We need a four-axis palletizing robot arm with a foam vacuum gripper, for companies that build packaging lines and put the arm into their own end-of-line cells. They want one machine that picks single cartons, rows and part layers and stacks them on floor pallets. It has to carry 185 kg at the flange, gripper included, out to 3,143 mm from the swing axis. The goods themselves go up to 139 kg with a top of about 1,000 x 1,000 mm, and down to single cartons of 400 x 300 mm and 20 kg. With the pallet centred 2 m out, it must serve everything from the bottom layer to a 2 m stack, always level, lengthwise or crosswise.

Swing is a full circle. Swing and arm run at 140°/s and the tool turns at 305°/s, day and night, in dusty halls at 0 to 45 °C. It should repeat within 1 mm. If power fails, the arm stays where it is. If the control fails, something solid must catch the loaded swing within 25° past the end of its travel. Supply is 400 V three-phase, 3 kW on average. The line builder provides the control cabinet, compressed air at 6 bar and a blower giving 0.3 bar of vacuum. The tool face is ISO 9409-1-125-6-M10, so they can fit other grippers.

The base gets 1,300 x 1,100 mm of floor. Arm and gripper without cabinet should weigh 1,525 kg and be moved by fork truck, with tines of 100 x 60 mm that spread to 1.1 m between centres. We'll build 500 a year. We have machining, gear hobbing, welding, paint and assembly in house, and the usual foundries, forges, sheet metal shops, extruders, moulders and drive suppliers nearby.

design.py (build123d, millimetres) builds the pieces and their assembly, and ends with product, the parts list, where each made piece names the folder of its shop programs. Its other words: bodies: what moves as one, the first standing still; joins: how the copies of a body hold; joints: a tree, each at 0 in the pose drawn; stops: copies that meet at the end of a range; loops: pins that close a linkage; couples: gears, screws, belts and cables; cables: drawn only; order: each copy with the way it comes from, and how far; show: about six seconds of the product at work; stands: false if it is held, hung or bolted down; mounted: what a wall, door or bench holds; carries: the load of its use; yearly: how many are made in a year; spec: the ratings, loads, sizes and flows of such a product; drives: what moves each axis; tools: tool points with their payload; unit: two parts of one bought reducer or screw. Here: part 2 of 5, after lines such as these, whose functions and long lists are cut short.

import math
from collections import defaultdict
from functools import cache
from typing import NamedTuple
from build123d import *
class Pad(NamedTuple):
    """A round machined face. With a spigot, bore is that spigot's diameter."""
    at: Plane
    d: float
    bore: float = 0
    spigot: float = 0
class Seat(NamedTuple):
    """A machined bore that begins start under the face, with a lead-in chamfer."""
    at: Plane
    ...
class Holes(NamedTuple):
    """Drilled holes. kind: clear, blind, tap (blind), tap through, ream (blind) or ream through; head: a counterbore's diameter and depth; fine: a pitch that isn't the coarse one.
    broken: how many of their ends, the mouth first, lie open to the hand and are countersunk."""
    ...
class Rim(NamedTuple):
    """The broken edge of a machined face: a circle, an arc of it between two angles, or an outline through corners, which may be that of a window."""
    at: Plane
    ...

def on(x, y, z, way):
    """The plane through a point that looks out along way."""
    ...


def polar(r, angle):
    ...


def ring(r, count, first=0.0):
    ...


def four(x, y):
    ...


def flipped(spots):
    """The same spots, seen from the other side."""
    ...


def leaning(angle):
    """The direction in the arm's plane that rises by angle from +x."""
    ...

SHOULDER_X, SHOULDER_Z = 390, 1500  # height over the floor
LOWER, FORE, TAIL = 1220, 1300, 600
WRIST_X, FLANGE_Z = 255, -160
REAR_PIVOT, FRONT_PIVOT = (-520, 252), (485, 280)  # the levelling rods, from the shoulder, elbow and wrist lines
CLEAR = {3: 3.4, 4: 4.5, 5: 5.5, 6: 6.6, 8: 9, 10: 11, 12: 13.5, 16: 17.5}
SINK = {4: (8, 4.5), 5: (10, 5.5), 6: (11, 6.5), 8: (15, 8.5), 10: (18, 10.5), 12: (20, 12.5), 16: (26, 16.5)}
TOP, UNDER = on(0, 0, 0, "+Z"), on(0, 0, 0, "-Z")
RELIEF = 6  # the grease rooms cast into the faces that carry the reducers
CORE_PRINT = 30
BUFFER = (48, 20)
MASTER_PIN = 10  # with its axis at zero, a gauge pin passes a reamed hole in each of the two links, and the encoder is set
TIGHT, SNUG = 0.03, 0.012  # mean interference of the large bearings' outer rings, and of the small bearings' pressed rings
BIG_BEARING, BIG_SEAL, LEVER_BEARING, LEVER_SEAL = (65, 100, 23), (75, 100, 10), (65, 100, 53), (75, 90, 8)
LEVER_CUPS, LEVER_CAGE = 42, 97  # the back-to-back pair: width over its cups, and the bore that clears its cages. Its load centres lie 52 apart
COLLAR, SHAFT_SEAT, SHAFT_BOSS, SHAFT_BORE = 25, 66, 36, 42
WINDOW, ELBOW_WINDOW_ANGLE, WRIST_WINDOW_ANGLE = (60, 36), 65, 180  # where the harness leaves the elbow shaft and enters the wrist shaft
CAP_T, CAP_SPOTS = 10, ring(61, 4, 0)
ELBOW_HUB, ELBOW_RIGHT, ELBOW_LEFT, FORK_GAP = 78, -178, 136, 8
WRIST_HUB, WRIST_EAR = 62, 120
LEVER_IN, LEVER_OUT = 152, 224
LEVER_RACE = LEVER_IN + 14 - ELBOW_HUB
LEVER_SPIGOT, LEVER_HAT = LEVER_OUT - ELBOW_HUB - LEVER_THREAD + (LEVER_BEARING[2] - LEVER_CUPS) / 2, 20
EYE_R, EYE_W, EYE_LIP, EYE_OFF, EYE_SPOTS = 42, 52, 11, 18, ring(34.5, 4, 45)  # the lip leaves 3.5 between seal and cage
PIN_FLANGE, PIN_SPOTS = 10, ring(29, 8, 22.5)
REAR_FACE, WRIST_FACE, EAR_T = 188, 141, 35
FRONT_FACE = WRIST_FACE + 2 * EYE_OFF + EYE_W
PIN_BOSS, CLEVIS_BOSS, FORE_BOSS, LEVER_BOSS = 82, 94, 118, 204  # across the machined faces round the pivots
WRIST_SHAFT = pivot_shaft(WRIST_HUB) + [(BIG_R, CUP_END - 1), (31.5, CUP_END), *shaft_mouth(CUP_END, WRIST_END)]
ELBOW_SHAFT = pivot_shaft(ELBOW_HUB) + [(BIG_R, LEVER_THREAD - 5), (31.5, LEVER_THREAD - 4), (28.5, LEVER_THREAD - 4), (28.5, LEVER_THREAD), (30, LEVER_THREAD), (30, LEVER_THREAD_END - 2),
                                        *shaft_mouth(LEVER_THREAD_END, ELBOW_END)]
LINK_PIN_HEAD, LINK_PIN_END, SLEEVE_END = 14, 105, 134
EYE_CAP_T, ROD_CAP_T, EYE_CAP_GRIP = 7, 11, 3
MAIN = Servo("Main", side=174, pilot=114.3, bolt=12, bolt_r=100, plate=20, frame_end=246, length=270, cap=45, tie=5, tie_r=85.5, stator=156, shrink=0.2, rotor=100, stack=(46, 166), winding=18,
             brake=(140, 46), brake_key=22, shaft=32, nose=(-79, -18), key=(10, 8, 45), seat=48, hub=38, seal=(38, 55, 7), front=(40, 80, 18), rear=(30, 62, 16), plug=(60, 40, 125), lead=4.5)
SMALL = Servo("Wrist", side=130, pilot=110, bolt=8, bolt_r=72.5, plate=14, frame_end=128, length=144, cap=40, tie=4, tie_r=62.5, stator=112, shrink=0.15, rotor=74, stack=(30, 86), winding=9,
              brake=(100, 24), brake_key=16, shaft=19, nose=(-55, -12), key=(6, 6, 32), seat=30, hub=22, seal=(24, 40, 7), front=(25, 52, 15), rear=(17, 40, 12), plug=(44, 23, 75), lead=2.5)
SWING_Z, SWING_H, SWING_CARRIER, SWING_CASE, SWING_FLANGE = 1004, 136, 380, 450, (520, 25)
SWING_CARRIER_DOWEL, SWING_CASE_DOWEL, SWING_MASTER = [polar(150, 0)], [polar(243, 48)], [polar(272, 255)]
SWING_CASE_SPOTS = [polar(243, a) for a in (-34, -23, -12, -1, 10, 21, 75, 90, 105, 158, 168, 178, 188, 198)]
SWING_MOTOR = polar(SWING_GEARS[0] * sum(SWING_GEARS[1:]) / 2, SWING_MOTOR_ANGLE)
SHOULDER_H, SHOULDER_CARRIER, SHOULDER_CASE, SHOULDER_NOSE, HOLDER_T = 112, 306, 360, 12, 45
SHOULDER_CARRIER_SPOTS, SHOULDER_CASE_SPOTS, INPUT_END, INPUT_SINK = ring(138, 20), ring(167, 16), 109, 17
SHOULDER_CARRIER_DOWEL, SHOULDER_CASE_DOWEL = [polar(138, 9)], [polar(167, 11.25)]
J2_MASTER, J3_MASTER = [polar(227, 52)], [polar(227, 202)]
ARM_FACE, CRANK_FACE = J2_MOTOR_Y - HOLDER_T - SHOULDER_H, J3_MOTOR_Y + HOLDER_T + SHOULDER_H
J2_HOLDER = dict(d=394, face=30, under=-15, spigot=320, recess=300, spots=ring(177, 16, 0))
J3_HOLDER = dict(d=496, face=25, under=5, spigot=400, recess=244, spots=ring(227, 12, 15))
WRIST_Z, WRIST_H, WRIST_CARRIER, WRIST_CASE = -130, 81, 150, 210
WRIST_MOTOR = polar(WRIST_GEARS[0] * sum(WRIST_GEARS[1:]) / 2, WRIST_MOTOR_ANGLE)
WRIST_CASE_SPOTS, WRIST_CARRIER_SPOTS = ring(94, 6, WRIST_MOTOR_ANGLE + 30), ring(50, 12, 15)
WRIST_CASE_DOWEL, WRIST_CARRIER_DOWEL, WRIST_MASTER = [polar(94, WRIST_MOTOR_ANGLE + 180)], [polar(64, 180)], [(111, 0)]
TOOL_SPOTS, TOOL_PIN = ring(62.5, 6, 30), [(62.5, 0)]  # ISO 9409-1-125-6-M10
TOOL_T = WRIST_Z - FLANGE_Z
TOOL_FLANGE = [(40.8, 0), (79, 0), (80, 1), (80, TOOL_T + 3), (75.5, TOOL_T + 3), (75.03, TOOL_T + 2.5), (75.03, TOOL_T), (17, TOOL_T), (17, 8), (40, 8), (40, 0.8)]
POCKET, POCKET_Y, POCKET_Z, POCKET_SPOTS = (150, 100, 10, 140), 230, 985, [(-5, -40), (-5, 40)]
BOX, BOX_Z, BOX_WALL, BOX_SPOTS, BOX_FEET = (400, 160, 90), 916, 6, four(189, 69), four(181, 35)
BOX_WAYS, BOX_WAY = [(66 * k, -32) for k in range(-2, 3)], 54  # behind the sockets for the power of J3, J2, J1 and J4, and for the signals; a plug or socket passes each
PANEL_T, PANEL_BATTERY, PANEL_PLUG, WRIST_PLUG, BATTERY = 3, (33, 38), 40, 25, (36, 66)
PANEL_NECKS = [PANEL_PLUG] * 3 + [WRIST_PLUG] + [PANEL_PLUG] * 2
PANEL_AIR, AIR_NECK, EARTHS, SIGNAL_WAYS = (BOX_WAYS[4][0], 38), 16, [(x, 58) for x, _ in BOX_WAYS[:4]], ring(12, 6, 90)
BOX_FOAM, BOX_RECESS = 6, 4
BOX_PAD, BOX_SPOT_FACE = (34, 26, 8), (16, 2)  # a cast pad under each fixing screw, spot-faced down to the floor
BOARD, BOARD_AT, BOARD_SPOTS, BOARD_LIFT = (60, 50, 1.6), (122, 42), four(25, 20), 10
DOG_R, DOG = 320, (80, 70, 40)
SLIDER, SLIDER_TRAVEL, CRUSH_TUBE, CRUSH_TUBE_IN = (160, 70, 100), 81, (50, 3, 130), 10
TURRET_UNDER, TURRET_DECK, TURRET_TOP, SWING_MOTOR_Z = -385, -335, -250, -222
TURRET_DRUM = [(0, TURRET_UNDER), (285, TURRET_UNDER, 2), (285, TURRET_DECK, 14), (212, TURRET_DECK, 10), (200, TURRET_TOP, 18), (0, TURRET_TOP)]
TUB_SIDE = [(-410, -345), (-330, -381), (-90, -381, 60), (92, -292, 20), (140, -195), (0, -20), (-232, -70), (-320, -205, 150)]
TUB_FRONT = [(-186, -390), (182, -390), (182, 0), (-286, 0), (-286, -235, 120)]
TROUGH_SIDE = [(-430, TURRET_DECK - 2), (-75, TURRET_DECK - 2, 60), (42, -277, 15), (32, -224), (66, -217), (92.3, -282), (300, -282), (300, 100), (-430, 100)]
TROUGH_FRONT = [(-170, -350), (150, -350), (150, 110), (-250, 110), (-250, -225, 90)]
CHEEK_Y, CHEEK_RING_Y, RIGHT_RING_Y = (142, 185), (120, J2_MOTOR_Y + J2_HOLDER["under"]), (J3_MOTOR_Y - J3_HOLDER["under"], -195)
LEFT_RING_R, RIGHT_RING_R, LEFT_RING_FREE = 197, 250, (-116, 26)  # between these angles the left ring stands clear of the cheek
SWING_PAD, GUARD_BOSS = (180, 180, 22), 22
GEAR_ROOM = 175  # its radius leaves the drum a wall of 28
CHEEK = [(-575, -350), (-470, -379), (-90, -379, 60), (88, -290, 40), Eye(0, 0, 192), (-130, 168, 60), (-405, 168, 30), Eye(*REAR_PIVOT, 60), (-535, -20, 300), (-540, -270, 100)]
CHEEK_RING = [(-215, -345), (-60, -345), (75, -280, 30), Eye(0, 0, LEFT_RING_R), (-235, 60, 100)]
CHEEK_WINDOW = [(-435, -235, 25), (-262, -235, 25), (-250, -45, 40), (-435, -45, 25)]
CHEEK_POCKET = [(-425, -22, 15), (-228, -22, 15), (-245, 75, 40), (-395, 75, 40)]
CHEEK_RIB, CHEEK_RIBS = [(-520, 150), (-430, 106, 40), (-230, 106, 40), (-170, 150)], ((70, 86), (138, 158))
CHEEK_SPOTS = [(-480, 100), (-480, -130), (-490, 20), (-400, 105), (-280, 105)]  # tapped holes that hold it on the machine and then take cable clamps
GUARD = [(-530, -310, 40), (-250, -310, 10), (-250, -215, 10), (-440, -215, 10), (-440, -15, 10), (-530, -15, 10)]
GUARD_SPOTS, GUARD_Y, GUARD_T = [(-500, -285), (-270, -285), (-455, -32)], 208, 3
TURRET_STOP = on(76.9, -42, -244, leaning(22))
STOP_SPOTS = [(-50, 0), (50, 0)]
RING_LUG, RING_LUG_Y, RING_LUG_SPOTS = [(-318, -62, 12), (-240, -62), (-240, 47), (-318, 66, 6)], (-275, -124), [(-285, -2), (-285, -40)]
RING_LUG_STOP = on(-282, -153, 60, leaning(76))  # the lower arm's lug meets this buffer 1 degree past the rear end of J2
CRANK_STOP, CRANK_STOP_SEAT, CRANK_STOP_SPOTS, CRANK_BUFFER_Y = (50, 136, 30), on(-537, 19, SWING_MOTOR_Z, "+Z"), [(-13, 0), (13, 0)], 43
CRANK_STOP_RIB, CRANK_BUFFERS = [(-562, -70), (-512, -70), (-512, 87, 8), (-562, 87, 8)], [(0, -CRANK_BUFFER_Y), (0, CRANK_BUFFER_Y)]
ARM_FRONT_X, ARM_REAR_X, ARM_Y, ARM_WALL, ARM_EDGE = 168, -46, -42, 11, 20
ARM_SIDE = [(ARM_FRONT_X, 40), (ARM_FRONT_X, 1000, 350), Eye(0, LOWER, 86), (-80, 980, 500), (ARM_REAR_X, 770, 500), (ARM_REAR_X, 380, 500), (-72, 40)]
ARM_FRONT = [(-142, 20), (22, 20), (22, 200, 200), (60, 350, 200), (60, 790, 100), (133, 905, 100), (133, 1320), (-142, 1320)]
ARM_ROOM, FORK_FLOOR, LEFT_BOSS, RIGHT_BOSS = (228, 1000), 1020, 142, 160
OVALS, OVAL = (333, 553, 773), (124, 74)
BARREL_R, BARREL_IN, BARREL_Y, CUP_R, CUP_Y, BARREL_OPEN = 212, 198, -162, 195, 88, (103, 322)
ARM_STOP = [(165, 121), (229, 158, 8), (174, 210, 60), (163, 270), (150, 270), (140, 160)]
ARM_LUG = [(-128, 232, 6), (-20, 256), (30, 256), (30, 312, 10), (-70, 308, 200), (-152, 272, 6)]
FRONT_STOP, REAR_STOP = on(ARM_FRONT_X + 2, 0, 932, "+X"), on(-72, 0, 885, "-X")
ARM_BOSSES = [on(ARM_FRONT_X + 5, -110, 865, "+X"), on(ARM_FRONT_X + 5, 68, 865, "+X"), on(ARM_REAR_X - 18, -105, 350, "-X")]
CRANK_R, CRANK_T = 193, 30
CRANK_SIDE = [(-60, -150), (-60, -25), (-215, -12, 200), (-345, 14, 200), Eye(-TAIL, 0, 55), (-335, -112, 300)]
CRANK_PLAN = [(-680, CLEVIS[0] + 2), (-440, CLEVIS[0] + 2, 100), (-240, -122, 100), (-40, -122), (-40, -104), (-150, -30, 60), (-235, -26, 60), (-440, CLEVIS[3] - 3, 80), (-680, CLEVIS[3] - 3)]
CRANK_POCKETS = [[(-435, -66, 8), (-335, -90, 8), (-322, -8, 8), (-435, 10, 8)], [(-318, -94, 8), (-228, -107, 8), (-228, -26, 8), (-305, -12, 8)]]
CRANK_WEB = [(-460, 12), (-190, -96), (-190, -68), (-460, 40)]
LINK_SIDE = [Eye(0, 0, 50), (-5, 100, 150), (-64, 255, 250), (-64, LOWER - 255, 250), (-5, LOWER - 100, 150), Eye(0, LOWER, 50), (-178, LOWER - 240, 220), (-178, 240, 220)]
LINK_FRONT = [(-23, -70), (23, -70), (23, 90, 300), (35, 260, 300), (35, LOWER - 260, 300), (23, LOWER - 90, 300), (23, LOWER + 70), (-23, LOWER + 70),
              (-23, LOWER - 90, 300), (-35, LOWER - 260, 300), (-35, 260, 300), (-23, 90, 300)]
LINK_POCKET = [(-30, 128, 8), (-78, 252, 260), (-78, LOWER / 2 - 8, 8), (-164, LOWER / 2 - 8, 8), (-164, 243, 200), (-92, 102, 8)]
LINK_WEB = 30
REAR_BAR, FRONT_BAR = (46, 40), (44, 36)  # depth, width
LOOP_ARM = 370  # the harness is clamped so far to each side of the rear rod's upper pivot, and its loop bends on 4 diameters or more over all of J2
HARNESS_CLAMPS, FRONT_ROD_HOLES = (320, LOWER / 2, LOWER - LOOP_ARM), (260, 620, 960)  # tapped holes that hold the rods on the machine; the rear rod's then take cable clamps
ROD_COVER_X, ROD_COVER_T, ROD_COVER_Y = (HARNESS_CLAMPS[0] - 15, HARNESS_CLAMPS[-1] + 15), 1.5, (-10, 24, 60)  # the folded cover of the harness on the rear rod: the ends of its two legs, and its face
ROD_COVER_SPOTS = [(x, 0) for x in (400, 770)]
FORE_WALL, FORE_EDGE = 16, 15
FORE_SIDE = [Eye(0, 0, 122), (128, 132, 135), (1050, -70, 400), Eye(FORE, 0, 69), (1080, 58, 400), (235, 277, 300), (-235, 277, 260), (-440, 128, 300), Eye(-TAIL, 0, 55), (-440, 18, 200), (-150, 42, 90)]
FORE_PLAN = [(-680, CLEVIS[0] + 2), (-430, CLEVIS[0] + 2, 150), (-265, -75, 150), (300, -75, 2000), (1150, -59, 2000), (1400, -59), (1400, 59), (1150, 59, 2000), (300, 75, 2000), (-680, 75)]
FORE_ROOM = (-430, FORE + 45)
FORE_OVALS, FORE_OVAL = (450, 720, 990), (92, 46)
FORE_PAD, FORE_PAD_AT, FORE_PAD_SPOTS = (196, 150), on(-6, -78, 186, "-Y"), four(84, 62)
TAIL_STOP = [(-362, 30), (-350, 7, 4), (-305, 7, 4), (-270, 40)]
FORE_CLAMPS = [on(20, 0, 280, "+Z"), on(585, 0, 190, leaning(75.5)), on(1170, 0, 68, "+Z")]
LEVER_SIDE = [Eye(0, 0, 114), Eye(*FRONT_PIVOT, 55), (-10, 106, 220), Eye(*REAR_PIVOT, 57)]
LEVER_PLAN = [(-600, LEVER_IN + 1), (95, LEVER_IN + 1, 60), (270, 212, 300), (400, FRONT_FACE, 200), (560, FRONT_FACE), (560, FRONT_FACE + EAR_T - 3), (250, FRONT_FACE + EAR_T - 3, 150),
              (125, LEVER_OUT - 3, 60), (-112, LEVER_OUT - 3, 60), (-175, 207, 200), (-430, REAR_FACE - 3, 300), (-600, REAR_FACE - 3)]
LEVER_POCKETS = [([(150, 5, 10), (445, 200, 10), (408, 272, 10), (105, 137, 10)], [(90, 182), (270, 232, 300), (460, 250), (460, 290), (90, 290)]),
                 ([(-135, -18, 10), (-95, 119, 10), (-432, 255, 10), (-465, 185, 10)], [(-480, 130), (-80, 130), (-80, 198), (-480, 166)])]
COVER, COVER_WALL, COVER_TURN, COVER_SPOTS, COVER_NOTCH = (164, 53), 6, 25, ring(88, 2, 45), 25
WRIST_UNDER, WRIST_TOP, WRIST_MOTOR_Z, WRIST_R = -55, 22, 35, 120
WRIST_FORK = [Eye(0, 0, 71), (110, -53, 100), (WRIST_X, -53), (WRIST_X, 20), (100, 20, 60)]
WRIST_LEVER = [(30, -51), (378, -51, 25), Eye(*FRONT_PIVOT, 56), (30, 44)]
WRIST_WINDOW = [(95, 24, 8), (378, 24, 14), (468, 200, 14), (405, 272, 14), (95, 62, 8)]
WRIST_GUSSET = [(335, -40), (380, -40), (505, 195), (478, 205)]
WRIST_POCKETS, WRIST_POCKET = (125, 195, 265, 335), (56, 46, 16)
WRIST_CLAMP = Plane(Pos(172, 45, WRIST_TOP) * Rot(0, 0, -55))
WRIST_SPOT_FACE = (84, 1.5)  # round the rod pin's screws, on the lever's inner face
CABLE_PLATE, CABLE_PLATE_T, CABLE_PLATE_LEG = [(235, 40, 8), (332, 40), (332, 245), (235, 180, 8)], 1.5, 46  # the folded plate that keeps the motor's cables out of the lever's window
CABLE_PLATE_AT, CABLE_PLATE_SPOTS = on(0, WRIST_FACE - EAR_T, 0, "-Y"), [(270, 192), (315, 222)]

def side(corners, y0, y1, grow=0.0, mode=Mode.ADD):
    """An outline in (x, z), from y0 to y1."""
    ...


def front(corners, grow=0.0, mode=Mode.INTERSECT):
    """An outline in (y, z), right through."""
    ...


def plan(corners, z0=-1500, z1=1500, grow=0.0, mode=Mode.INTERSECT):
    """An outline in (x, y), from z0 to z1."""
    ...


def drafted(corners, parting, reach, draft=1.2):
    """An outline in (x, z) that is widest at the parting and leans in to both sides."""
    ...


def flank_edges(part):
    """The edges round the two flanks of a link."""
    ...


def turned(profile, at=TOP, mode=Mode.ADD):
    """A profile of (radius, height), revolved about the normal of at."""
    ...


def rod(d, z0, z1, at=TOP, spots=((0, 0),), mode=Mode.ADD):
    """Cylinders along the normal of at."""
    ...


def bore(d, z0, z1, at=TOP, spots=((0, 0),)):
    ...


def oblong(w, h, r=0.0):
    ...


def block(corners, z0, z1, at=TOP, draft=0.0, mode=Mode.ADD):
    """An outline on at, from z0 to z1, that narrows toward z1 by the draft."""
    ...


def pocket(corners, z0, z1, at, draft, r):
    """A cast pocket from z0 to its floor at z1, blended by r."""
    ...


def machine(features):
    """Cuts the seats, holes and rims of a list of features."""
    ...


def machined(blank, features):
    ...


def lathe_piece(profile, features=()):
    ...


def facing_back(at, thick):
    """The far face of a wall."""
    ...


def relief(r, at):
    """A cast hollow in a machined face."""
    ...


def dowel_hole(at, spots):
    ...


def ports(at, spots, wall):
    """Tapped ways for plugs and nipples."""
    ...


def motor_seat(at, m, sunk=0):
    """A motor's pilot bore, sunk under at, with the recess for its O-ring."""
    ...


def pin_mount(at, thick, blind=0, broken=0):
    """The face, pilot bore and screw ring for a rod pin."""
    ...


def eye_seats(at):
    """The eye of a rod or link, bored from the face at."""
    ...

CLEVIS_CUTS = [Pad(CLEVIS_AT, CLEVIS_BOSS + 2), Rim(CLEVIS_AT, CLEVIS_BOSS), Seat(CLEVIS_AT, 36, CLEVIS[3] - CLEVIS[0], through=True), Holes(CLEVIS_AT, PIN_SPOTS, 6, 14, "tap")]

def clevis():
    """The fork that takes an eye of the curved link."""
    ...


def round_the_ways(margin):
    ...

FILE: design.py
def make_j1_crush_tube():
    d, wall, free = CRUSH_TUBE
    with BuildPart() as part:
        rod(d, -CRUSH_TUBE_IN, free)
        bore(d - 2 * wall, -CRUSH_TUBE_IN, free)
    return part.part


POCKET_DRILLED = [Holes(UNDER, flipped(POCKET_SPOTS), CLEAR[12], POCKET[2]), Holes(TOP.offset(POCKET[0]), POCKET_SPOTS, 24, POCKET[2])]


def tube(w, h, wall, y0, y1, r=0.0):
    """A rectangular tube along y that lies on z = 0."""
    at = on(0, 0, h / 2, "+Y")
    block(oblong(w, h, r), y0, y1, at)
    block(oblong(w - 2 * wall, h - 2 * wall, max(r - wall, 0)), y0, y1, at, mode=Mode.SUBTRACT)


def make_fork_pocket():
    with BuildPart() as part:
        tube(POCKET[1], POCKET[0], POCKET[2], -POCKET[3] / 2, POCKET[3] / 2, 2 * POCKET[2])
        machine(POCKET_DRILLED)
    return part.part


BOX_RIM = TOP.offset(BOX[2])
BOARD_POSTS = [(BOARD_AT[0] + x, BOARD_AT[1] + y) for x, y in BOARD_SPOTS]
BOX_CLAMPING = [Holes(UNDER, flipped(EARTHS), CLEAR[6], BOX_WALL)]
BOX_CUTS = [Holes(TOP.offset(BOX_WALL + BOX_SPOT_FACE[1]), BOX_FEET, CLEAR[8], BOX_WALL + BOX_SPOT_FACE[1], head=BOX_SPOT_FACE)]
BOX_DRILLED = [Holes(BOX_RIM, BOX_SPOTS, 5, 11, "tap"), *BOX_CLAMPING, Holes(UNDER, flipped(BOARD_POSTS), 3, BOX_WALL, "tap through")]


def connector_box_core():
    w, h, x, y = BOX[0] / 2 - BOX_WALL, BOX[1] / 2 - BOX_WALL, BOX_SPOTS[0][0] - 7, BOX_SPOTS[0][1] - 7
    quarter = [(w, y, 5), (x, y, 6), (x, h, 5)]
    room = [(sx * c[0], sy * c[1], *c[2:]) for sx, sy in four(1, 1) for c in quarter[::sx * sy]]
    with BuildPart() as core:
        add(pocket(room, BOX[2], BOX_WALL, TOP, 1.2, 2))
        for x, y in BOX_FEET:
            block(oblong(*BOX_PAD), 0, BOX_WALL + BOX_SPOT_FACE[1], on(x + math.copysign(4, x), y, 0, "+Z"), 5, Mode.SUBTRACT)
        with Locations(*[(x, y, BOX_WALL / 2) for x, y in BOX_WAYS]):
            Cone(BOX_WAY / 2, BOX_WAY / 2 + 0.5, BOX_WALL)
    return core.part


def connector_box_casting():
    with BuildPart() as part:
        block(oblong(*BOX[:2], 10), BOX[2], 0, draft=1.2)
        add(connector_box_core(), mode=Mode.SUBTRACT)
    return part.part


def make_connector_box():
    return machined(connector_box_casting(), BOX_DRILLED + BOX_CUTS)


BOX_GASKET = BOX_FOAM, round_the_ways(8), [(BOX_WAY, BOX_WAYS)]


def gasket(thick, corners, holes, window=None):
    with BuildPart() as part:
        block(corners, 0, thick)
        for d, spots in holes:
            bore(d, 0, thick, spots=spots)
        if window:
            block(window, 0, thick, mode=Mode.SUBTRACT)
    return part.part


def make_box_gasket():
    return gasket(*BOX_GASKET)


PANEL_CLAMPING, PANEL_CUTS = [Holes(TOP.offset(PANEL_T), BOX_SPOTS, CLEAR[5], PANEL_T)], [Rim(TOP.offset(PANEL_T), corners=oblong(*BOX[:2], 10))]


def panel_blank():
    with BuildPart() as part:
        block(PANEL_CUTS[0].corners, 0, PANEL_T)
        machine(PANEL_CLAMPING)
        for neck, spot in zip(PANEL_NECKS, BOX_WAYS + [PANEL_BATTERY]):
            bore(neck + 0.4, 0, PANEL_T, spots=[spot])
        bore(AIR_NECK + 0.4, 0, PANEL_T, spots=[PANEL_AIR])
    return part.part


def make_connector_panel():
    return machined(panel_blank(), PANEL_CUTS)


def make_backup_board():
    with BuildPart() as part:
        block(oblong(*BOARD[:2]), 0, BOARD[2])
        bore(3.2, 0, BOARD[2], spots=BOARD_SPOTS)
    return part.part


# ================================================================ Turret
TURRET_BASE, TURRET_CROWN = on(-SHOULDER_X, 0, TURRET_UNDER, "-Z"), on(-SHOULDER_X, 0, TURRET_TOP, "+Z")
SWING_MOTOR_AT = on(SWING_MOTOR[0] - SHOULDER_X, SWING_MOTOR[1], SWING_MOTOR_Z, "+Z")
RIGHT_RING, LEFT_RING, POST = on(0, RIGHT_RING_Y[0], 0, "-Y"), on(0, CHEEK_RING_Y[1], 0, "+Y"), on(REAR_PIVOT[0], REAR_FACE, REAR_PIVOT[1], "+Y")
TURRET_SCREWS = Holes(on(-SHOULDER_X, 0, TURRET_DECK, "+Z"), SWING_CASE_SPOTS, CLEAR[16], 26, head=(26, 2))
GUARD_AT, TURRET_GREASE = on(0, GUARD_Y, 0, "+Y"), [(-100, -15), (100, -75)]
TURRET_VENTS = [(-75, 105), (122, 40)]
TURRET_PORT = on(SWING_MOTOR_AT.origin.X, SWING_MOTOR[1] - 70, -285, "-Y")
DOG_AT = on(DOG_R - SHOULDER_X, 0, TURRET_UNDER, "-Z")
TURRET_CLAMPING = [ports(TURRET_CROWN, TURRET_GREASE + TURRET_VENTS, 24), Holes(on(0, CHEEK_Y[1], 0, "+Y"), flipped(CHEEK_SPOTS), 8, CHEEK_Y[1] - CHEEK_Y[0], "tap through", broken=2)]
TURRET_CLAMP = Plane((CHEEK_SPOTS[0][0], CHEEK_Y[1], CHEEK_SPOTS[0][1]), (0, 0, 1), (0, 1, 0))
SWING_PAD_LINE = [(SWING_MOTOR_AT.origin.X + x, SWING_MOTOR[1] + y, r) for x, y, r in oblong(*SWING_PAD)]
SWING_PAD_LINE[1:1] = [(CRANK_STOP_RIB[2][0], SWING_PAD_LINE[0][1]), *CRANK_STOP_RIB[2:], (CRANK_STOP_RIB[3][0], SWING_PAD_LINE[0][1])]  # round the rib of the J3 stop
TURRET_RIMS = [Rim(TOP.offset(SWING_MOTOR_Z), corners=SWING_PAD_LINE), Rim(RIGHT_RING, 2 * RIGHT_RING_R), Rim(LEFT_RING, 2 * LEFT_RING_R, LEFT_RING_FREE),
               *[Rim(on(x, GUARD_Y, z, "+Y"), GUARD_BOSS) for x, z in GUARD_SPOTS]]
TURRET_CUTS = [*TURRET_RIMS, Seat(TURRET_BASE, SWING_FLANGE[0] + 0.1, SWING_FLANGE[1]), Pad(SWING_MOTOR_AT, 240, MAIN.pilot), *motor_seat(SWING_MOTOR_AT, MAIN), Seat(TURRET_CROWN, 120, 12),
               Holes(SWING_MOTOR_AT, ring(MAIN.bolt_r, 4, 45), 12, 18, "tap"), TURRET_SCREWS,
               Pad(RIGHT_RING, 502, J3_HOLDER["spigot"]), Seat(RIGHT_RING, J3_HOLDER["spigot"], 16), Holes(RIGHT_RING, J3_HOLDER["spots"], 12, 24, "tap"),
               Pad(LEFT_RING, 398, J2_HOLDER["spigot"]), Seat(LEFT_RING, J2_HOLDER["spigot"], CHEEK_RING_Y[1] - CHEEK_RING_Y[0], through=True), Holes(LEFT_RING, J2_HOLDER["spots"], 12, 24, "tap"),
               *pin_mount(POST, REAR_FACE - CHEEK_Y[0], broken=2), *[Pad(on(x, GUARD_Y, z, "+Y"), 24) for x, z in GUARD_SPOTS],
               *[Pad(Plane(CRANK_STOP_SEAT.location * Pos(0, y)), 70) for y in (-CRANK_BUFFER_Y, 0, CRANK_BUFFER_Y)]]
CROWN_CLAMPS = {"J1": (16, -95, -72), "J2": (52, 105, 72), "J3": (74, -112, -80), "wrist": (0, 105, 90)}  # place and heading of the cables
TURRET_DRILLED = [Holes(TURRET_CROWN, [spot[:2] for spot in CROWN_CLAMPS.values()], 8, 10, "tap"), Holes(TURRET_STOP, STOP_SPOTS, 8, 12, "tap"), Holes(GUARD_AT, flipped(GUARD_SPOTS), 6, 15, "tap"),
                  Holes(RING_LUG_STOP, [(0, 0)], 8, 12, "tap"), Holes(on(0, RING_LUG_Y[0], 0, "-Y"), RING_LUG_SPOTS, 12, 20, "tap", broken=1), ports(TURRET_PORT, [(0, 0)], 29),
                  Holes(CRANK_STOP_SEAT, CRANK_STOP_SPOTS, 8, 16, "tap"), dowel_hole(TURRET_BASE.offset(-SWING_FLANGE[1]), flipped(SWING_CASE_DOWEL)),
                  Holes(TURRET_BASE, flipped(SWING_MASTER), MASTER_PIN, TURRET_DECK - TURRET_UNDER, "ream through", broken=2),
                  Holes(RIGHT_RING, J2_MASTER + J3_MASTER, MASTER_PIN, RIGHT_RING_Y[1] - RIGHT_RING_Y[0], "ream through", broken=2)]


@cache
def turret_core():
    """The rooms of the centre gear and the pinion"""
    with BuildPart() as core:
        turned([(0, -115), (GEAR_ROOM, -115, 10), (GEAR_ROOM, CORE_PRINT), (0, CORE_PRINT)], TURRET_BASE)
        rod(110, -30, CORE_PRINT, TURRET_CROWN)
        rod(84, -170, CORE_PRINT, SWING_MOTOR_AT)
    return core.part


@cache
def turret_skin():
    with BuildPart() as trough:
        side(TROUGH_SIDE, -300, 200)
        front(TROUGH_FRONT)
    with BuildPart() as cheek:
        side(CHEEK, *CHEEK_Y)
        side(CHEEK_WINDOW, *CHEEK_Y, mode=Mode.SUBTRACT)
        fillet(flank_edges(cheek.part), 8)
        add(pocket(CHEEK_POCKET, 0, 22, on(0, CHEEK_Y[1], 0, "-Y"), 2, 8), mode=Mode.SUBTRACT)
        fillet(cheek.edges(Select.LAST).group_by(Axis.Y)[-1], 3)
        for z0, z1 in CHEEK_RIBS:
            plan(CHEEK_RIB, z0, z1, mode=Mode.ADD)
        rod(PIN_BOSS, -10, 0, POST)
        rod(GUARD_BOSS, -30, 0, GUARD_AT, flipped(GUARD_SPOTS))
    with BuildPart() as part:
        side(TUB_SIDE, -300, 200)
        front(TUB_FRONT)
        add(trough.part, mode=Mode.SUBTRACT)
        turned(TURRET_DRUM, on(-SHOULDER_X, 0, 0, "+Z"))
        add(cheek.part)
        side(CHEEK_RING, *CHEEK_RING_Y)
        width = RIGHT_RING_Y[1] - RIGHT_RING_Y[0]
        turned([(0, -width), (RIGHT_RING_R - 12, -width, 14), (RIGHT_RING_R, -30, 60), (RIGHT_RING_R, 0), (0, 0)], RIGHT_RING)
        side(RING_LUG, *RING_LUG_Y)
        side([(-250, RING_LUG[1][1]), (-205, RING_LUG[1][1]), (-205, RING_LUG[2][1]), (-250, RING_LUG[2][1])], RING_LUG_Y[0], RIGHT_RING_Y[1])
        rod(BUFFER[0] + 4, -10, 0, RING_LUG_STOP)
        add(pocket(oblong(46, 96, 10), 0, 95, on(-275, -196, -70, "+Z"), 1.5, 6), mode=Mode.SUBTRACT)  # evens the lug's walls
        add(pocket(oblong(*DOG[:2], 15), -40, DOG[2], DOG_AT, 0, 4))
        block(CRANK_STOP_RIB, TURRET_TOP - 15, SWING_MOTOR_Z)
        bore(392, -width - 5, 1, RIGHT_RING)
        flank = CHEEK_Y[1] - CHEEK_RING_Y[1]
        turned([(0, 0), (202, 0), (202, flank - 2), (205, flank + 1), (0, flank + 1)], LEFT_RING, Mode.SUBTRACT)
        bore(24, -1, 60, LEFT_RING, flipped([polar(210, 122)]))  # blunts the cheek where it runs out
        rod(140, TURRET_DECK - SWING_MOTOR_Z - 5, -10, SWING_MOTOR_AT)
        block(oblong(*SWING_PAD), -30, 0, SWING_MOTOR_AT)
    return part.part


def make_turret():
    with BuildPart() as part:
        add(turret_skin())
        add(turret_core(), mode=Mode.SUBTRACT)
        machine(TURRET_CLAMPING + TURRET_CUTS + TURRET_DRILLED)
    return part.part


CRANK_STOP_TOP = TOP.offset(CRANK_STOP[2])
CRANK_STOP_CUTS = [Holes(CRANK_STOP_TOP, CRANK_STOP_SPOTS, CLEAR[8], CRANK_STOP[2], head=SINK[8]), Holes(CRANK_STOP_TOP, CRANK_BUFFERS, 8, 12, "tap")]


def make_j3_stop_block():
    with BuildPart() as part:
        block(oblong(*CRANK_STOP[:2]), 0, CRANK_STOP[2])
        machine(CRANK_STOP_CUTS)
    return part.part


def make_cable_guard():
    with BuildPart() as part:
        block(GUARD, 0, GUARD_T)
        bore(CLEAR[6], 0, GUARD_T, spots=GUARD_SPOTS)
    return part.part


HOLDER_GREASE, HOLDER_RIM = [(103, 0), (-103, 0)], UNDER.offset(HOLDER_T + 5)
HOLDER_CLAMPING = [ports(TOP.offset(-RELIEF), HOLDER_GREASE, HOLDER_T - 2 * RELIEF)]
J3_RIM_GAPS, J3_HUB = (90, 210, 330), 324
J3_JACKING = Holes(TOP.offset(J3_HOLDER["face"]), [polar(227, a) for a in (-8, 0, 8, 22, 38, 68, 112, 120, 128, 142, 158, 172, 180, 188, 218, 238, 262, 278, 308, 322, 338)], 8, 10, "tap", broken=1)
J3_MASTER_WAYS = Holes(J3_JACKING.at, J2_MASTER + J3_MASTER, MASTER_PIN + 2, J3_HOLDER["face"] - J3_HOLDER["under"], broken=1)


def holder_cuts(size):
    face, under, reach = TOP.offset(size["face"]), UNDER.offset(-size["under"]), min(HOLDER_T + 5 + size["under"], 35 if size is J2_HOLDER else 12)
    inner = TOP if size is J2_HOLDER else face
    return [Pad(face, size["d"] + 2, size["recess"]), Seat(face, size["recess"], size["face"]), *motor_seat(face, MAIN, size["face"]),
            Holes(TOP, ring(MAIN.bolt_r, 4, 45), 12, 20, "tap"), Holes(face, size["spots"], CLEAR[12], size["face"] - size["under"], head=SINK[12] if size is J2_HOLDER else (22, 8), broken=1),
            Holes(inner, SHOULDER_CARRIER_SPOTS, CLEAR[12], inner.origin.Z + HOLDER_T),
            Pad(HOLDER_RIM, 328, SHOULDER_CARRIER), Pad(under, size["d"] + 2, size["spigot"] - 0.1, reach), Seat(HOLDER_RIM, SHOULDER_CARRIER + 0.1, 5),
            dowel_hole(HOLDER_RIM.offset(-5), SHOULDER_CARRIER_DOWEL), Rim(face, size["d"] - 2), Rim(under, size["d"]), Rim(under.offset(reach), size["spigot"] - 0.1),
            *[Rim(HOLDER_RIM, J3_HUB)] * (size is J3_HOLDER)]


def holder_casting(size):
    """The round holder that carries a shoulder motor and its reducer's carrier."""
    r, spigot, rim = size["d"] / 2, size["spigot"] / 2 - 0.05, -HOLDER_T - 5
    back = [(spigot, rim)] if size is J2_HOLDER else [(J3_HUB / 2, rim), (J3_HUB / 2 + 2, size["under"] - 12, 6), (spigot, size["under"] - 12)]
    with BuildPart() as part:
        turned([(35, rim), *back, (spigot, size["under"]), (r, size["under"]), (r - 1, size["face"]), (37, size["face"])])
        relief(113, HOLDER_RIM.offset(-5))
        for x, y in HOLDER_GREASE:
            relief(13, on(x, y, 0, "+Z"))
        if size is J3_HOLDER:
            turned([(162, size["face"] - 5, 3), (200, size["face"] - 5, 3), (206, size["face"] + 1), (156, size["face"] + 1)], mode=Mode.SUBTRACT)
            for angle in J3_RIM_GAPS:
                block(oblong(70, 36), size["face"] - 5, size["face"] + 1, Plane(Rot(0, 0, angle) * Pos(225, 0)), mode=Mode.SUBTRACT)
    return part.part


def make_j2_holder():
    return machined(holder_casting(J2_HOLDER), HOLDER_CLAMPING + holder_cuts(J2_HOLDER))


def make_j3_holder():
    return machined(holder_casting(J3_HOLDER), HOLDER_CLAMPING + holder_cuts(J3_HOLDER) + [J3_JACKING, J3_MASTER_WAYS])


# ================================================================ Lower arm, crank and link
ARM_CUP, RIGHT_EAR, LEFT_EAR = on(0, CUP_Y, 0, "+Y"), on(0, ELBOW_RIGHT, LOWER, "-Y"), on(0, ELBOW_LEFT, LOWER, "+Y")
ARM_HUB, ARM_HUB_T, HUB_DRAINS = on(0, ARM_FACE, 0, "+Y"), 32, [(0, 120), (0, -120), (120, 0)]
ARM_CLAMPING = [ports(ARM_HUB.offset(-RELIEF), HUB_DRAINS, ARM_HUB_T - RELIEF)]
# These hold the fork on the machine while both ears are bored in line
EAR_SPOTS, EAR_IN = [(-15, 1075), (60, 1075)], ELBOW_HUB + FORK_GAP
EAR_CLAMPING = [Holes(on(0, ARM_FRONT[0][0], 0, "-Y"), EAR_SPOTS, 8, -ARM_FRONT[0][0] - EAR_IN, broken=2), Holes(on(0, ARM_FRONT[6][0], 0, "+Y"), flipped(EAR_SPOTS), 8, ARM_FRONT[6][0] - EAR_IN, broken=2)]
ARM_CUTS = [Seat(ARM_CUP, SHOULDER_CASE + 0.1, CUP_Y - ARM_FACE, CUP_Y - ARM_FACE - 12), Holes(ARM_HUB, SHOULDER_CASE_SPOTS, 12, 20, "tap"),
            Pad(LEFT_EAR, 144, BIG_BEARING[1]), Seat(LEFT_EAR, BIG_BEARING[1] - TIGHT, ELBOW_LEFT - ELBOW_RIGHT - 0.6, through=True), Holes(LEFT_EAR, CAP_SPOTS, 6, 14, "tap"),
            Pad(RIGHT_EAR, 164, BIG_BEARING[1]), Seat(RIGHT_EAR, BIG_BEARING[1] - TIGHT, 2, through=True), Holes(RIGHT_EAR, CAP_SPOTS, 6, 14, "tap"),
            Rim(LEFT_EAR, LEFT_BOSS), Rim(RIGHT_EAR, RIGHT_BOSS)]
ARM_DRILLED = [*[Holes(at, STOP_SPOTS, 8, 2 * ARM_WALL, "tap through") for at in (FRONT_STOP, REAR_STOP)],
               dowel_hole(ARM_HUB, [(-x, y) for x, y in SHOULDER_CASE_DOWEL]), dowel_hole(on(0, ARM_FRONT[0][0], 0, "-Y"), J2_MASTER)]


@cache
def lower_arm_core():
    """The hollow of the lower arm, with the three ovals through its front and back."""
    with BuildPart() as core:
        side(ARM_SIDE, -200, 200, -ARM_WALL - 1)
        front(ARM_FRONT, -ARM_WALL)
        fillet(flank_edges(core.part), 8)
        plan(oblong(600, 600), *ARM_ROOM)
        for z in OVALS:
            block(oblong(OVAL[1], OVAL[0], OVAL[1] / 2 - 1), ARM_REAR_X - 60, ARM_FRONT_X + 50, on(0, ARM_Y, z, "+X"))
    return core.part


@cache
def lower_arm_skin():
    with BuildPart() as barrel:
        inner = ARM_FACE - ARM_HUB_T
        turned([(0, BARREL_Y), (BARREL_R, BARREL_Y, 5), (BARREL_R, 30, 10), (CUP_R, 34, 5), (CUP_R - 2, CUP_Y, 4), (0, CUP_Y)], on(0, 0, 0, "+Y"))
        side([(0, 0), *[polar(400, BARREL_OPEN[0] + k * (BARREL_OPEN[1] - BARREL_OPEN[0]) / 3) for k in range(4)]], BARREL_Y - 1, inner, mode=Mode.SUBTRACT)
        block(oblong(400, 400), CUP_R + 2, BARREL_R + 1, on(0, 0, 0, "-X"), mode=Mode.SUBTRACT)  # lets the curved link pass until the rear buffers hold
    with BuildPart() as stop:
        side(ARM_STOP, -128, 12)
        fillet(flank_edges(stop.part), 5)
    with BuildPart() as part:
        drafted(ARM_SIDE, ARM_Y, 190)
        front(ARM_FRONT)
        fillet([e for e in flank_edges(part.part) if e.center().Z > 60], ARM_EDGE)
        add(barrel.part)
        add(stop.part)
        side(ARM_LUG, -166, -135)
        bore(2 * BARREL_IN, BARREL_Y - 20, inner, on(0, 0, 0, "+Y"))
        bore(SHOULDER_CASE + 6, ARM_FACE + 12 - CUP_Y, 1, ARM_CUP)
        relief(144, ARM_HUB)
        turned([(0, -46), (RIGHT_BOSS / 2 + 2, -46), (RIGHT_BOSS / 2, 0), (0, 0)], RIGHT_EAR)
        rod(LEFT_BOSS, -14, 0, LEFT_EAR)
        for at in (FRONT_STOP, REAR_STOP):
            rod(BUFFER[0] + 6, -14, 0, at, STOP_SPOTS)
        for at in ARM_BOSSES:
            turned([(0, -20), (13, -20), (11, 0, 3), (0, 1)], at)
        front([(-EAR_IN, FORK_FLOOR, 20), (EAR_IN, FORK_FLOOR, 20), (EAR_IN, LOWER + 100), (-EAR_IN, LOWER + 100)], mode=Mode.SUBTRACT)
    return part.part


def make_lower_arm():
    with BuildPart() as part:
        add(lower_arm_skin())
        add(lower_arm_core(), mode=Mode.SUBTRACT)
        machine(ARM_CLAMPING + EAR_CLAMPING + ARM_CUTS + ARM_DRILLED)
    return part.part


CRANK_RIM, CRANK_HUB = on(0, CRANK_FACE - 6, 0, "-Y"), on(0, CRANK_FACE, 0, "-Y")
CRANK_CLAMPING = [ports(CRANK_HUB.offset(-RELIEF), HUB_DRAINS, CRANK_T - RELIEF)]

CRANK_CUTS = [Pad(CRANK_RIM, 2 * CRANK_R + 2, SHOULDER_CASE), Rim(CRANK_RIM, 2 * CRANK_R), Seat(CRANK_RIM, SHOULDER_CASE + 0.1, 6), Holes(CRANK_HUB, SHOULDER_CASE_SPOTS, 12, 19, "tap"), *CLEVIS_CUTS,
              dowel_hole(CRANK_HUB, flipped(SHOULDER_CASE_DOWEL)), dowel_hole(on(0, CRANK_PLAN[2][1], 0, "-Y"), J3_MASTER)]


@cache
def crank_casting():
    with BuildPart() as pockets:
        for shape in CRANK_POCKETS:
            side(shape, -140, 100)
        plan(CRANK_WEB, mode=Mode.SUBTRACT)
        side([(-188, -112, 8), (-95, -124, 8), (-95, -42, 8), (-188, -33, 8)], CRANK_FACE + CRANK_T + 2, 0)
        fillet(flank_edges(pockets.part), 4)
    with BuildPart() as part:
        side(CRANK_SIDE, -140, 100)
        plan(CRANK_PLAN)
        fillet([e for e in flank_edges(part.part) if e.center().X < -70], 7)
        add(pockets.part, mode=Mode.SUBTRACT)
        turned([(0, -CRANK_T - 6), (CRANK_R, -CRANK_T - 6, 6), (CRANK_R, 0), (0, 0)], CRANK_RIM)
        relief(144, CRANK_HUB)
        clevis()
    return part.part


def make_crank():
    return machined(crank_casting(), CRANK_CLAMPING + CRANK_CUTS)


def eye(x, z):
    """The drafted boss of an eye."""
    turned([(0, -EYE_W / 2), (EYE_R - 1, -EYE_W / 2), (EYE_R, 0), (EYE_R - 1, EYE_W / 2), (0, EYE_W / 2)], on(x, 0, z, "+Y"))


LINK_EYES = [on(0, EYE_W / 2, z, "+Y") for z in (0, LOWER)]
LINK_CUTS = [f for at in LINK_EYES for f in eye_seats(at)]
LINK_CLAMPING = [Holes(on(0, -LINK_WEB / 2, 0, "-Y"), [(-95, 190), (-125, LOWER / 2 - 40), (-95, LOWER - 190)], 8, LINK_WEB)]  # holes that hold it on the machine


@cache
def curved_link_casting():
    upper = [(x, LOWER - z, r) for x, z, r in LINK_POCKET[::-1]]
    with BuildPart() as part:
        drafted(LINK_SIDE, 0, 45, 1.5)
        front(LINK_FRONT)
        fillet(flank_edges(part.part), 5)
        add([pocket(shape, way * 40, way * LINK_WEB / 2, on(0, 0, 0, "-Y"), 6, 4) for shape in (LINK_POCKET, upper) for way in (1, -1)], mode=Mode.SUBTRACT)
        eye(0, 0)
        eye(0, LOWER)
    return part.part


def make_curved_link():
    return machined(curved_link_casting(), LINK_CLAMPING + LINK_CUTS)


def rod_casting(length, bar):
    half = bar[0] / 2
    with BuildPart() as part:
        drafted([(0, -half - 12), (150, -half, 300), (length - 150, -half, 300), (length, -half - 12), (length, half + 12), (length - 150, half, 300), (150, half, 300), (0, half + 12)], 0, bar[1] / 2, 2)
        fillet([e for e in flank_edges(part.part) if 5 < e.center().X < length - 5], 6)
        eye(0, 0)
        eye(length, 0)
    return part.part


REAR_ROD_EYES = [on(x, EYE_W / 2, 0, "+Y") for x in (0, LOWER)]
FRONT_ROD_EYES = [on(0, -EYE_W / 2, 0, "-Y"), on(FORE, EYE_W / 2, 0, "+Y")]
REAR_ROD_CUTS, FRONT_ROD_CUTS = ([f for at in eyes for f in eye_seats(at)] for eyes in (REAR_ROD_EYES, FRONT_ROD_EYES))
REAR_HOSE_SEATS, FRONT_HOSE_SEATS = [on(x, 0, REAR_BAR[0] / 2, "+Z") for x in (180, 490, 800)], [on(x, 0, FRONT_BAR[0] / 2, "+Z") for x in (220, 560, 900)]
HARNESS_SEATS = [on(x, REAR_BAR[1] / 2, 0, "+Y") for x in HARNESS_CLAMPS]
REAR_ROD_DRILLED, FRONT_ROD_DRILLED = ([Holes(at, [(0, 0)], 8, 11, "tap") for at in seats] for seats in (REAR_HOSE_SEATS, FRONT_HOSE_SEATS))
ROD_COVER_SEAT = UNDER.offset(REAR_BAR[0] / 2)
REAR_ROD_DRILLED.append(Holes(ROD_COVER_SEAT, ROD_COVER_SPOTS, 6, 11, "tap"))
REAR_ROD_CLAMPING, FRONT_ROD_CLAMPING = ([Holes(on(0, bar[1] / 2, 0, "+Y"), [(x, 0) for x in holes], 8, bar[1], "tap through")]
                                         for bar, holes in ((REAR_BAR, HARNESS_CLAMPS), (FRONT_BAR, FRONT_ROD_HOLES)))


def make_rear_rod():
    return machined(rod_casting(LOWER, REAR_BAR), REAR_ROD_CLAMPING + REAR_ROD_CUTS + REAR_ROD_DRILLED)


def make_rod_cover():
    (long_leg, short_leg, face), t, half = ROD_COVER_Y, ROD_COVER_T, REAR_BAR[0] / 2
    section = [(long_leg, -half - t), (face, -half - t, 2 * t), (face, half + t, 2 * t), (short_leg, half + t), (short_leg, half), (face - t, half, t), (face - t, -half, t), (long_leg, -half)]
    with BuildPart() as part:
        block(section, *ROD_COVER_X, on(0, 0, 0, "+X"))
        bore(CLEAR[6], 0, t, ROD_COVER_SEAT, ROD_COVER_SPOTS)
    return part.part


def make_front_rod():
    return machined(rod_casting(FORE, FRONT_BAR), FRONT_ROD_CLAMPING + FRONT_ROD_CUTS + FRONT_ROD_DRILLED)


# ================================================================ Forearm and elbow lever
ELBOW_FACES = [on(0, ELBOW_HUB, 0, "+Y"), on(0, -ELBOW_HUB, 0, "-Y")]
WRIST_FACES = [on(FORE, WRIST_HUB, 0, "+Y"), on(FORE, -WRIST_HUB, 0, "-Y")]
FORE_CLAMPING = [*[Holes(at, FORE_PAD_SPOTS, 10, FORE_WALL + 6, "tap through", broken=1) for at in (FORE_PAD_AT, facing_back(FORE_PAD_AT, ELBOW_HUB + FORE_PLAN[-1][1]))],
                 *[Holes(at.offset(-3), [(-110, 0)], 8, FORE_WALL + 3, broken=1) for at in WRIST_FACES]]  # the far side and the drain holes
FORE_CUTS = [*[cut for at in ELBOW_FACES + WRIST_FACES for cut in (Pad(at, FORE_BOSS + 4, SHAFT_SEAT), Rim(at, FORE_BOSS))], Seat(ELBOW_FACES[0], SHAFT_SEAT, 2 * ELBOW_HUB - 0.6, through=True),
             Seat(WRIST_FACES[0], SHAFT_SEAT, 2 * WRIST_HUB, through=True), *[Seat(faces[1], SHAFT_SEAT, 2, through=True) for faces in (ELBOW_FACES, WRIST_FACES)], *CLEVIS_CUTS]
FORE_DRILLED = [Holes(at, [(0, 0)], 8, FORE_WALL + 8, "tap through") for at in FORE_CLAMPS]


@cache
def forearm_core():
    """The hollow of the forearm, with the ovals through its top and underside."""
    with BuildPart() as core:
        side(FORE_SIDE, -100, 100, -FORE_WALL - 1)
        plan(FORE_PLAN, grow=-FORE_WALL)
        fillet(flank_edges(core.part), 5)
        block(oblong(400, 800), *FORE_ROOM, on(0, 0, 0, "+X"), mode=Mode.INTERSECT)
        for at in ELBOW_FACES + WRIST_FACES:
            bore(FORE_BOSS, -SHAFT_BOSS - 1, 0, at)
        for x in FORE_OVALS:
            block(oblong(FORE_OVAL[1], FORE_OVAL[0], FORE_OVAL[1] / 2 - 1), -50, 230, on(x, 0, 160 - 0.22 * x, leaning(77)))
        block(oblong(*FORE_OVAL, FORE_OVAL[1] / 2 - 1), -170, -80)
    return core.part


@cache
def forearm_skin():
    with BuildPart() as part:
        drafted(FORE_SIDE, 0, 90)
        plan(FORE_PLAN)
        fillet(flank_edges(part.part), FORE_EDGE)
        for at in ELBOW_FACES + WRIST_FACES:
            turned([(0, -12), (FORE_BOSS / 2 + 1, -12), (FORE_BOSS / 2, 0), (0, 0)], at)
        add(pocket(oblong(*FORE_PAD, 12), -6, 0, FORE_PAD_AT, 10, 2))
        drafted(TAIL_STOP, 0, 50, 2)
        for at in FORE_CLAMPS:
            rod(30, -10, 0, at)
        clevis()
    return part.part


def make_forearm():
    with BuildPart() as part:
        add(forearm_skin())
        add(forearm_core(), mode=Mode.SUBTRACT)
        machine(FORE_CLAMPING + FORE_CUTS + FORE_DRILLED)
    return part.part


LEVER_HUB = on(0, LEVER_OUT, 0, "+Y")
LEVER_REAR, LEVER_FRONT = on(REAR_PIVOT[0], REAR_FACE, REAR_PIVOT[1], "+Y"), on(FRONT_PIVOT[0], FRONT_FACE + EAR_T, FRONT_PIVOT[1], "+Y")
COVER_AT = Plane(LEVER_HUB.location * Rot(0, 0, COVER_TURN))
LEVER_CLAMP = Plane(COVER_AT.location * Pos(LOOP_ARM - round(math.hypot(*REAR_PIVOT)), 0, -8))
LEVER_FLOOR, LEVER_PILOT = LEVER_OUT - ELBOW_HUB - LEVER_RACE + 1, 23
LEVER_CUTS = [Pad(LEVER_HUB, LEVER_BOSS + 2, LEVER_BEARING[1]), Seat(LEVER_HUB, LEVER_BEARING[1] - TIGHT, LEVER_SPIGOT + LEVER_CUPS), Seat(LEVER_HUB, LEVER_CAGE, LEVER_FLOOR, LEVER_SPIGOT + LEVER_CUPS, lead=0),
              Seat(LEVER_HUB, LEVER_SEAL[1], LEVER_OUT - LEVER_IN - 4, LEVER_FLOOR, True), Rim(LEVER_HUB, LEVER_BOSS), Rim(LEVER_FRONT, CLEVIS_BOSS),
              Holes(LEVER_HUB, CAP_SPOTS, 6, 14, "tap"), Holes(COVER_AT, COVER_SPOTS, 6, 16, "tap"), *pin_mount(LEVER_REAR, EAR_T, LEVER_PILOT, broken=2),
              Pad(LEVER_FRONT, CLEVIS_BOSS + 2), Seat(LEVER_FRONT, 36, EAR_T, through=True), Holes(LEVER_FRONT, PIN_SPOTS, 6, 14, "tap"), Holes(LEVER_CLAMP, [(0, 0)], 8, 11, "tap")]
LEVER_CLAMPING = [Holes(LEVER_HUB, flipped([(-380, 185), (-160, 60)]), 8, 72), Holes(LEVER_HUB.offset(20), flipped([(175, 85), (360, 205)]), 8, 70)]
LEVER_DRILLED = [Holes(LEVER_REAR.offset(-LEVER_PILOT), [(0, 0)], 25, EAR_T - LEVER_PILOT)]  # the rod pin is driven out through it


def lever_pocket(shape, floor):
    with BuildPart() as hollow:
        side(shape, 100, 300)
        plan(floor)
        fillet(flank_edges(hollow.part), 5)
    return hollow.part


@cache
def elbow_lever_casting():
    pockets = [lever_pocket(*p) for p in LEVER_POCKETS]
    with BuildPart() as part:
        side(LEVER_SIDE, 100, 300)
        plan(LEVER_PLAN)
        fillet(flank_edges(part.part), 7)
        add(pockets, mode=Mode.SUBTRACT)
        rod(LEVER_BOSS, -10, 0, LEVER_HUB)
        rod(PIN_BOSS, -10, 0, LEVER_REAR)
        rod(CLEVIS_BOSS, -10, 0, LEVER_FRONT)
        rod(26, -22, 0, LEVER_CLAMP)
        turned([(0, -80), (98, -80), (96, -32, 6), (74, -32, 6), (72, -68), (0, -68)], LEVER_HUB, Mode.SUBTRACT)  # evens the hub's wall
    return part.part


def make_elbow_lever():
    return machined(elbow_lever_casting(), LEVER_CLAMPING + LEVER_CUTS + LEVER_DRILLED)


COVER_DRILLED = [Holes(TOP.offset(COVER[1]), COVER_SPOTS, CLEAR[6], COVER[1])]


def lever_cover_core():
    with BuildPart() as core:
        block(oblong(COVER[0] - 2 * COVER_WALL, COVER[0] - 2 * COVER_WALL, 30), 0, COVER[1] - COVER_WALL, draft=3)
        fillet(core.edges().group_by(Axis.Z)[-1], 2)
        with Locations(*[(x + math.copysign(2, x), y + math.copysign(2, y), (COVER[1] - 4) / 2) for x, y in COVER_SPOTS]):
            Cone(11, 12, COVER[1] - 4, mode=Mode.SUBTRACT)
        block(oblong(40, 2 * COVER_NOTCH), 0, COVER[1] - COVER_WALL - 2, on(-COVER[0] / 2, 0, 0, "+Z"), 5)
    return core.part


def lever_cover_casting():
    with BuildPart() as part:
        block(oblong(COVER[0], COVER[0], 36), 0, COVER[1], draft=3)
        fillet(part.edges().group_by(Axis.Z)[-1], 7)
        add(lever_cover_core(), mode=Mode.SUBTRACT)
    return part.part


def make_lever_cover():
    return machined(lever_cover_casting(), COVER_DRILLED)


# ================================================================ Wrist
WRIST_BASE, WRIST_CROWN = on(WRIST_X, 0, WRIST_UNDER, "-Z"), on(WRIST_X, 0, WRIST_TOP, "+Z")
WRIST_MOTOR_AT, WRIST_MOTOR_PAD = on(WRIST_X + WRIST_MOTOR[0], WRIST_MOTOR[1], WRIST_MOTOR_Z, "+Z"), oblong(SMALL.side + 2, SMALL.side + 2, 14)
WRIST_EARS, WRIST_PIN = [on(0, WRIST_EAR, 0, "+Y"), on(0, -WRIST_EAR, 0, "-Y")], on(FRONT_PIVOT[0], WRIST_FACE, FRONT_PIVOT[1], "+Y")
WRIST_GREASE, WRIST_PORT = [(-42, 52), (45, 48)], on(WRIST_MOTOR_AT.origin.X, WRIST_MOTOR[1] - 51, -12, "-Y")
WRIST_CUTS = [Pad(WRIST_EARS[0], 144, BIG_BEARING[1]), Seat(WRIST_EARS[0], BIG_BEARING[1] - TIGHT, 2 * WRIST_EAR, through=True), *pin_mount(WRIST_PIN, EAR_T),
              Pad(WRIST_EARS[1], 144, BIG_BEARING[1]), Seat(WRIST_EARS[1], BIG_BEARING[1] - TIGHT, 2, through=True), *[Holes(at, CAP_SPOTS, 6, 14, "tap") for at in WRIST_EARS],
              Seat(WRIST_BASE, WRIST_CASE + 0.1, 6), Holes(WRIST_BASE.offset(-6), flipped(WRIST_CASE_SPOTS), 10, 21, "tap"), Rim(WRIST_MOTOR_AT, corners=WRIST_MOTOR_PAD),
              Pad(WRIST_MOTOR_AT, 180, SMALL.pilot), *motor_seat(WRIST_MOTOR_AT, SMALL), Holes(WRIST_MOTOR_AT, ring(SMALL.bolt_r, 4, 45), 8, 13, "tap"), Seat(WRIST_CROWN, 52, 7), Seat(WRIST_CROWN, 44, 18, 7, True, 0)]
# At the zero of J4, a gauge on the tool flange's recess and dowel sends a pin into the 6 mm hole
WRIST_DRILLED = [Holes(WRIST_BASE, WRIST_MASTER, 6, 10, "ream"), dowel_hole(WRIST_BASE.offset(-6), flipped(WRIST_CASE_DOWEL)), Holes(WRIST_CLAMP, [(0, 0)], 8, 11, "tap"),
                 ports(WRIST_PORT, [(0, 0)], 13), Holes(CABLE_PLATE_AT, CABLE_PLATE_SPOTS, 5, 12, "tap")]
WRIST_CLAMPING = [ports(WRIST_CROWN, WRIST_GREASE, 18), Holes(WRIST_CROWN, [(-105, 92), (-105, -92)], 8, WRIST_TOP - WRIST_UNDER),
                  Holes(on(0, WRIST_FACE, 0, "+Y"), flipped([(250, 179), (444, 120), (120, 92)]), 8, 75)]


@cache
def wrist_housing_core():
    """The rooms of the centre gear and the pinion"""
    with BuildPart() as core:
        rod(154, -59, CORE_PRINT, WRIST_BASE)
        rod(78, -72, CORE_PRINT, WRIST_MOTOR_AT)
    return core.part


@cache
def wrist_housing_skin():
    inner, outer = WRIST_FACE - EAR_T, WRIST_FACE - 3
    with BuildPart() as gusset:
        side(WRIST_GUSSET, 40, inner + 8)
        front([(50, -50), (inner + 10, -50), (inner + 10, 210), (inner, 210), (50, 20)])
    with BuildPart() as lever:
        side(WRIST_LEVER, inner, outer)
        side(WRIST_WINDOW, inner, outer, mode=Mode.SUBTRACT)
        fillet(flank_edges(lever.part), 5)
        bore(154, -3, 30, WRIST_EARS[0])
        rod(PIN_BOSS, -10, 0, WRIST_PIN)
        bore(WRIST_SPOT_FACE[0], -EAR_T, WRIST_SPOT_FACE[1] - EAR_T, WRIST_PIN)
    with BuildPart() as part:
        side(WRIST_FORK, WRIST_HUB + FORK_GAP, WRIST_EAR - 3)
        side(WRIST_FORK, 3 - WRIST_EAR, -WRIST_HUB - FORK_GAP)
        fillet(flank_edges(part.part), 5)
        for at in WRIST_EARS:
            rod(140, -10, 0, at)
        turned([(0, WRIST_UNDER), (WRIST_R, WRIST_UNDER, 4), (WRIST_R, WRIST_TOP, 10), (0, WRIST_TOP)], on(WRIST_X, 0, 0, "+Z"))
        plan([(WRIST_X, 30), (368, 30), (368, inner + 10), (WRIST_X, inner + 10)], -49, -25, mode=Mode.ADD)
        add([lever.part, gusset.part])
        rod(102, -81, -10, WRIST_MOTOR_AT)
        block(WRIST_MOTOR_PAD, -22, 0, WRIST_MOTOR_AT)
        for x in WRIST_POCKETS:
            add(pocket(oblong(*WRIST_POCKET[:2], 8), 0, -WRIST_POCKET[2], on(x, outer, -14, "+Y"), 2, 4), mode=Mode.SUBTRACT)
    return part.part


def make_wrist_housing():
    with BuildPart() as part:
        add(wrist_housing_skin())
        add(wrist_housing_core(), mode=Mode.SUBTRACT)
        machine(WRIST_CLAMPING + WRIST_CUTS + WRIST_DRILLED)
    return part.part


def make_wrist_cable_plate():
    (x, low), (_, high), t, y = *CABLE_PLATE[1:3], CABLE_PLATE_T, CABLE_PLATE_AT.origin.Y
    leg = [(x, y - t), (x + 2 * t, y - t, t), (x + 2 * t, y - CABLE_PLATE_LEG), (x + 3 * t, y - CABLE_PLATE_LEG), (x + 3 * t, y, 2 * t), (x, y)]
    with BuildPart() as part:
        block(CABLE_PLATE, 0, t, CABLE_PLATE_AT)
        block(leg, low, high)
        bore(CLEAR[5], 0, t, CABLE_PLATE_AT, CABLE_PLATE_SPOTS)
    return part.part


TOOL_FLANGE_CUTS = [Holes(UNDER, TOOL_SPOTS, 10, 18, "tap"), dowel_hole(UNDER, TOOL_PIN), dowel_hole(TOP.offset(TOOL_T), WRIST_CARRIER_DOWEL),
                    Holes(UNDER, WRIST_CARRIER_SPOTS, CLEAR[8], TOOL_T, head=SINK[8])]


def make_tool_flange():
    return lathe_piece(TOOL_FLANGE, TOOL_FLANGE_CUTS)


# ================================================================ Pivots
CAP_CUTS = [Holes(TOP.offset(CAP_T), CAP_SPOTS, CLEAR[6], CAP_T, head=(11, 6))]
EYE_CAP_CUTS, ROD_CAP_CUTS = ([Holes(TOP.offset(t), EYE_SPOTS, CLEAR[4], t, head=(8, t - EYE_CAP_GRIP))] for t in (EYE_CAP_T, ROD_CAP_T))
ROD_PIN_CUTS = [Holes(UNDER, PIN_SPOTS, CLEAR[6], PIN_FLANGE)]
LINK_PIN_CUTS = [Holes(UNDER.offset(LINK_PIN_HEAD), PIN_SPOTS, CLEAR[6], LINK_PIN_HEAD, head=SINK[6])]
LINK_PIN_DRILLED = [Holes(TOP.offset(LINK_PIN_END), [(0, 0)], 10, 20, "tap")]


ELBOW_WINDOW_FLOOR, WRIST_WINDOW_FLOOR = (on(9, 0, 8 - hub, "+X") for hub in (ELBOW_HUB, WRIST_HUB))


def hollow_shaft(profile, window_floor):
    with BuildPart() as part:
        turned(profile)
        with BuildSketch(window_floor):
            SlotOverall(*WINDOW, rotation=90)
        extrude(amount=SHAFT_SEAT / 2, mode=Mode.SUBTRACT)
    return part.part


def make_elbow_shaft():
    return hollow_shaft(ELBOW_SHAFT, ELBOW_WINDOW_FLOOR)


def make_wrist_shaft():
    return hollow_shaft(WRIST_SHAFT, WRIST_WINDOW_FLOOR)
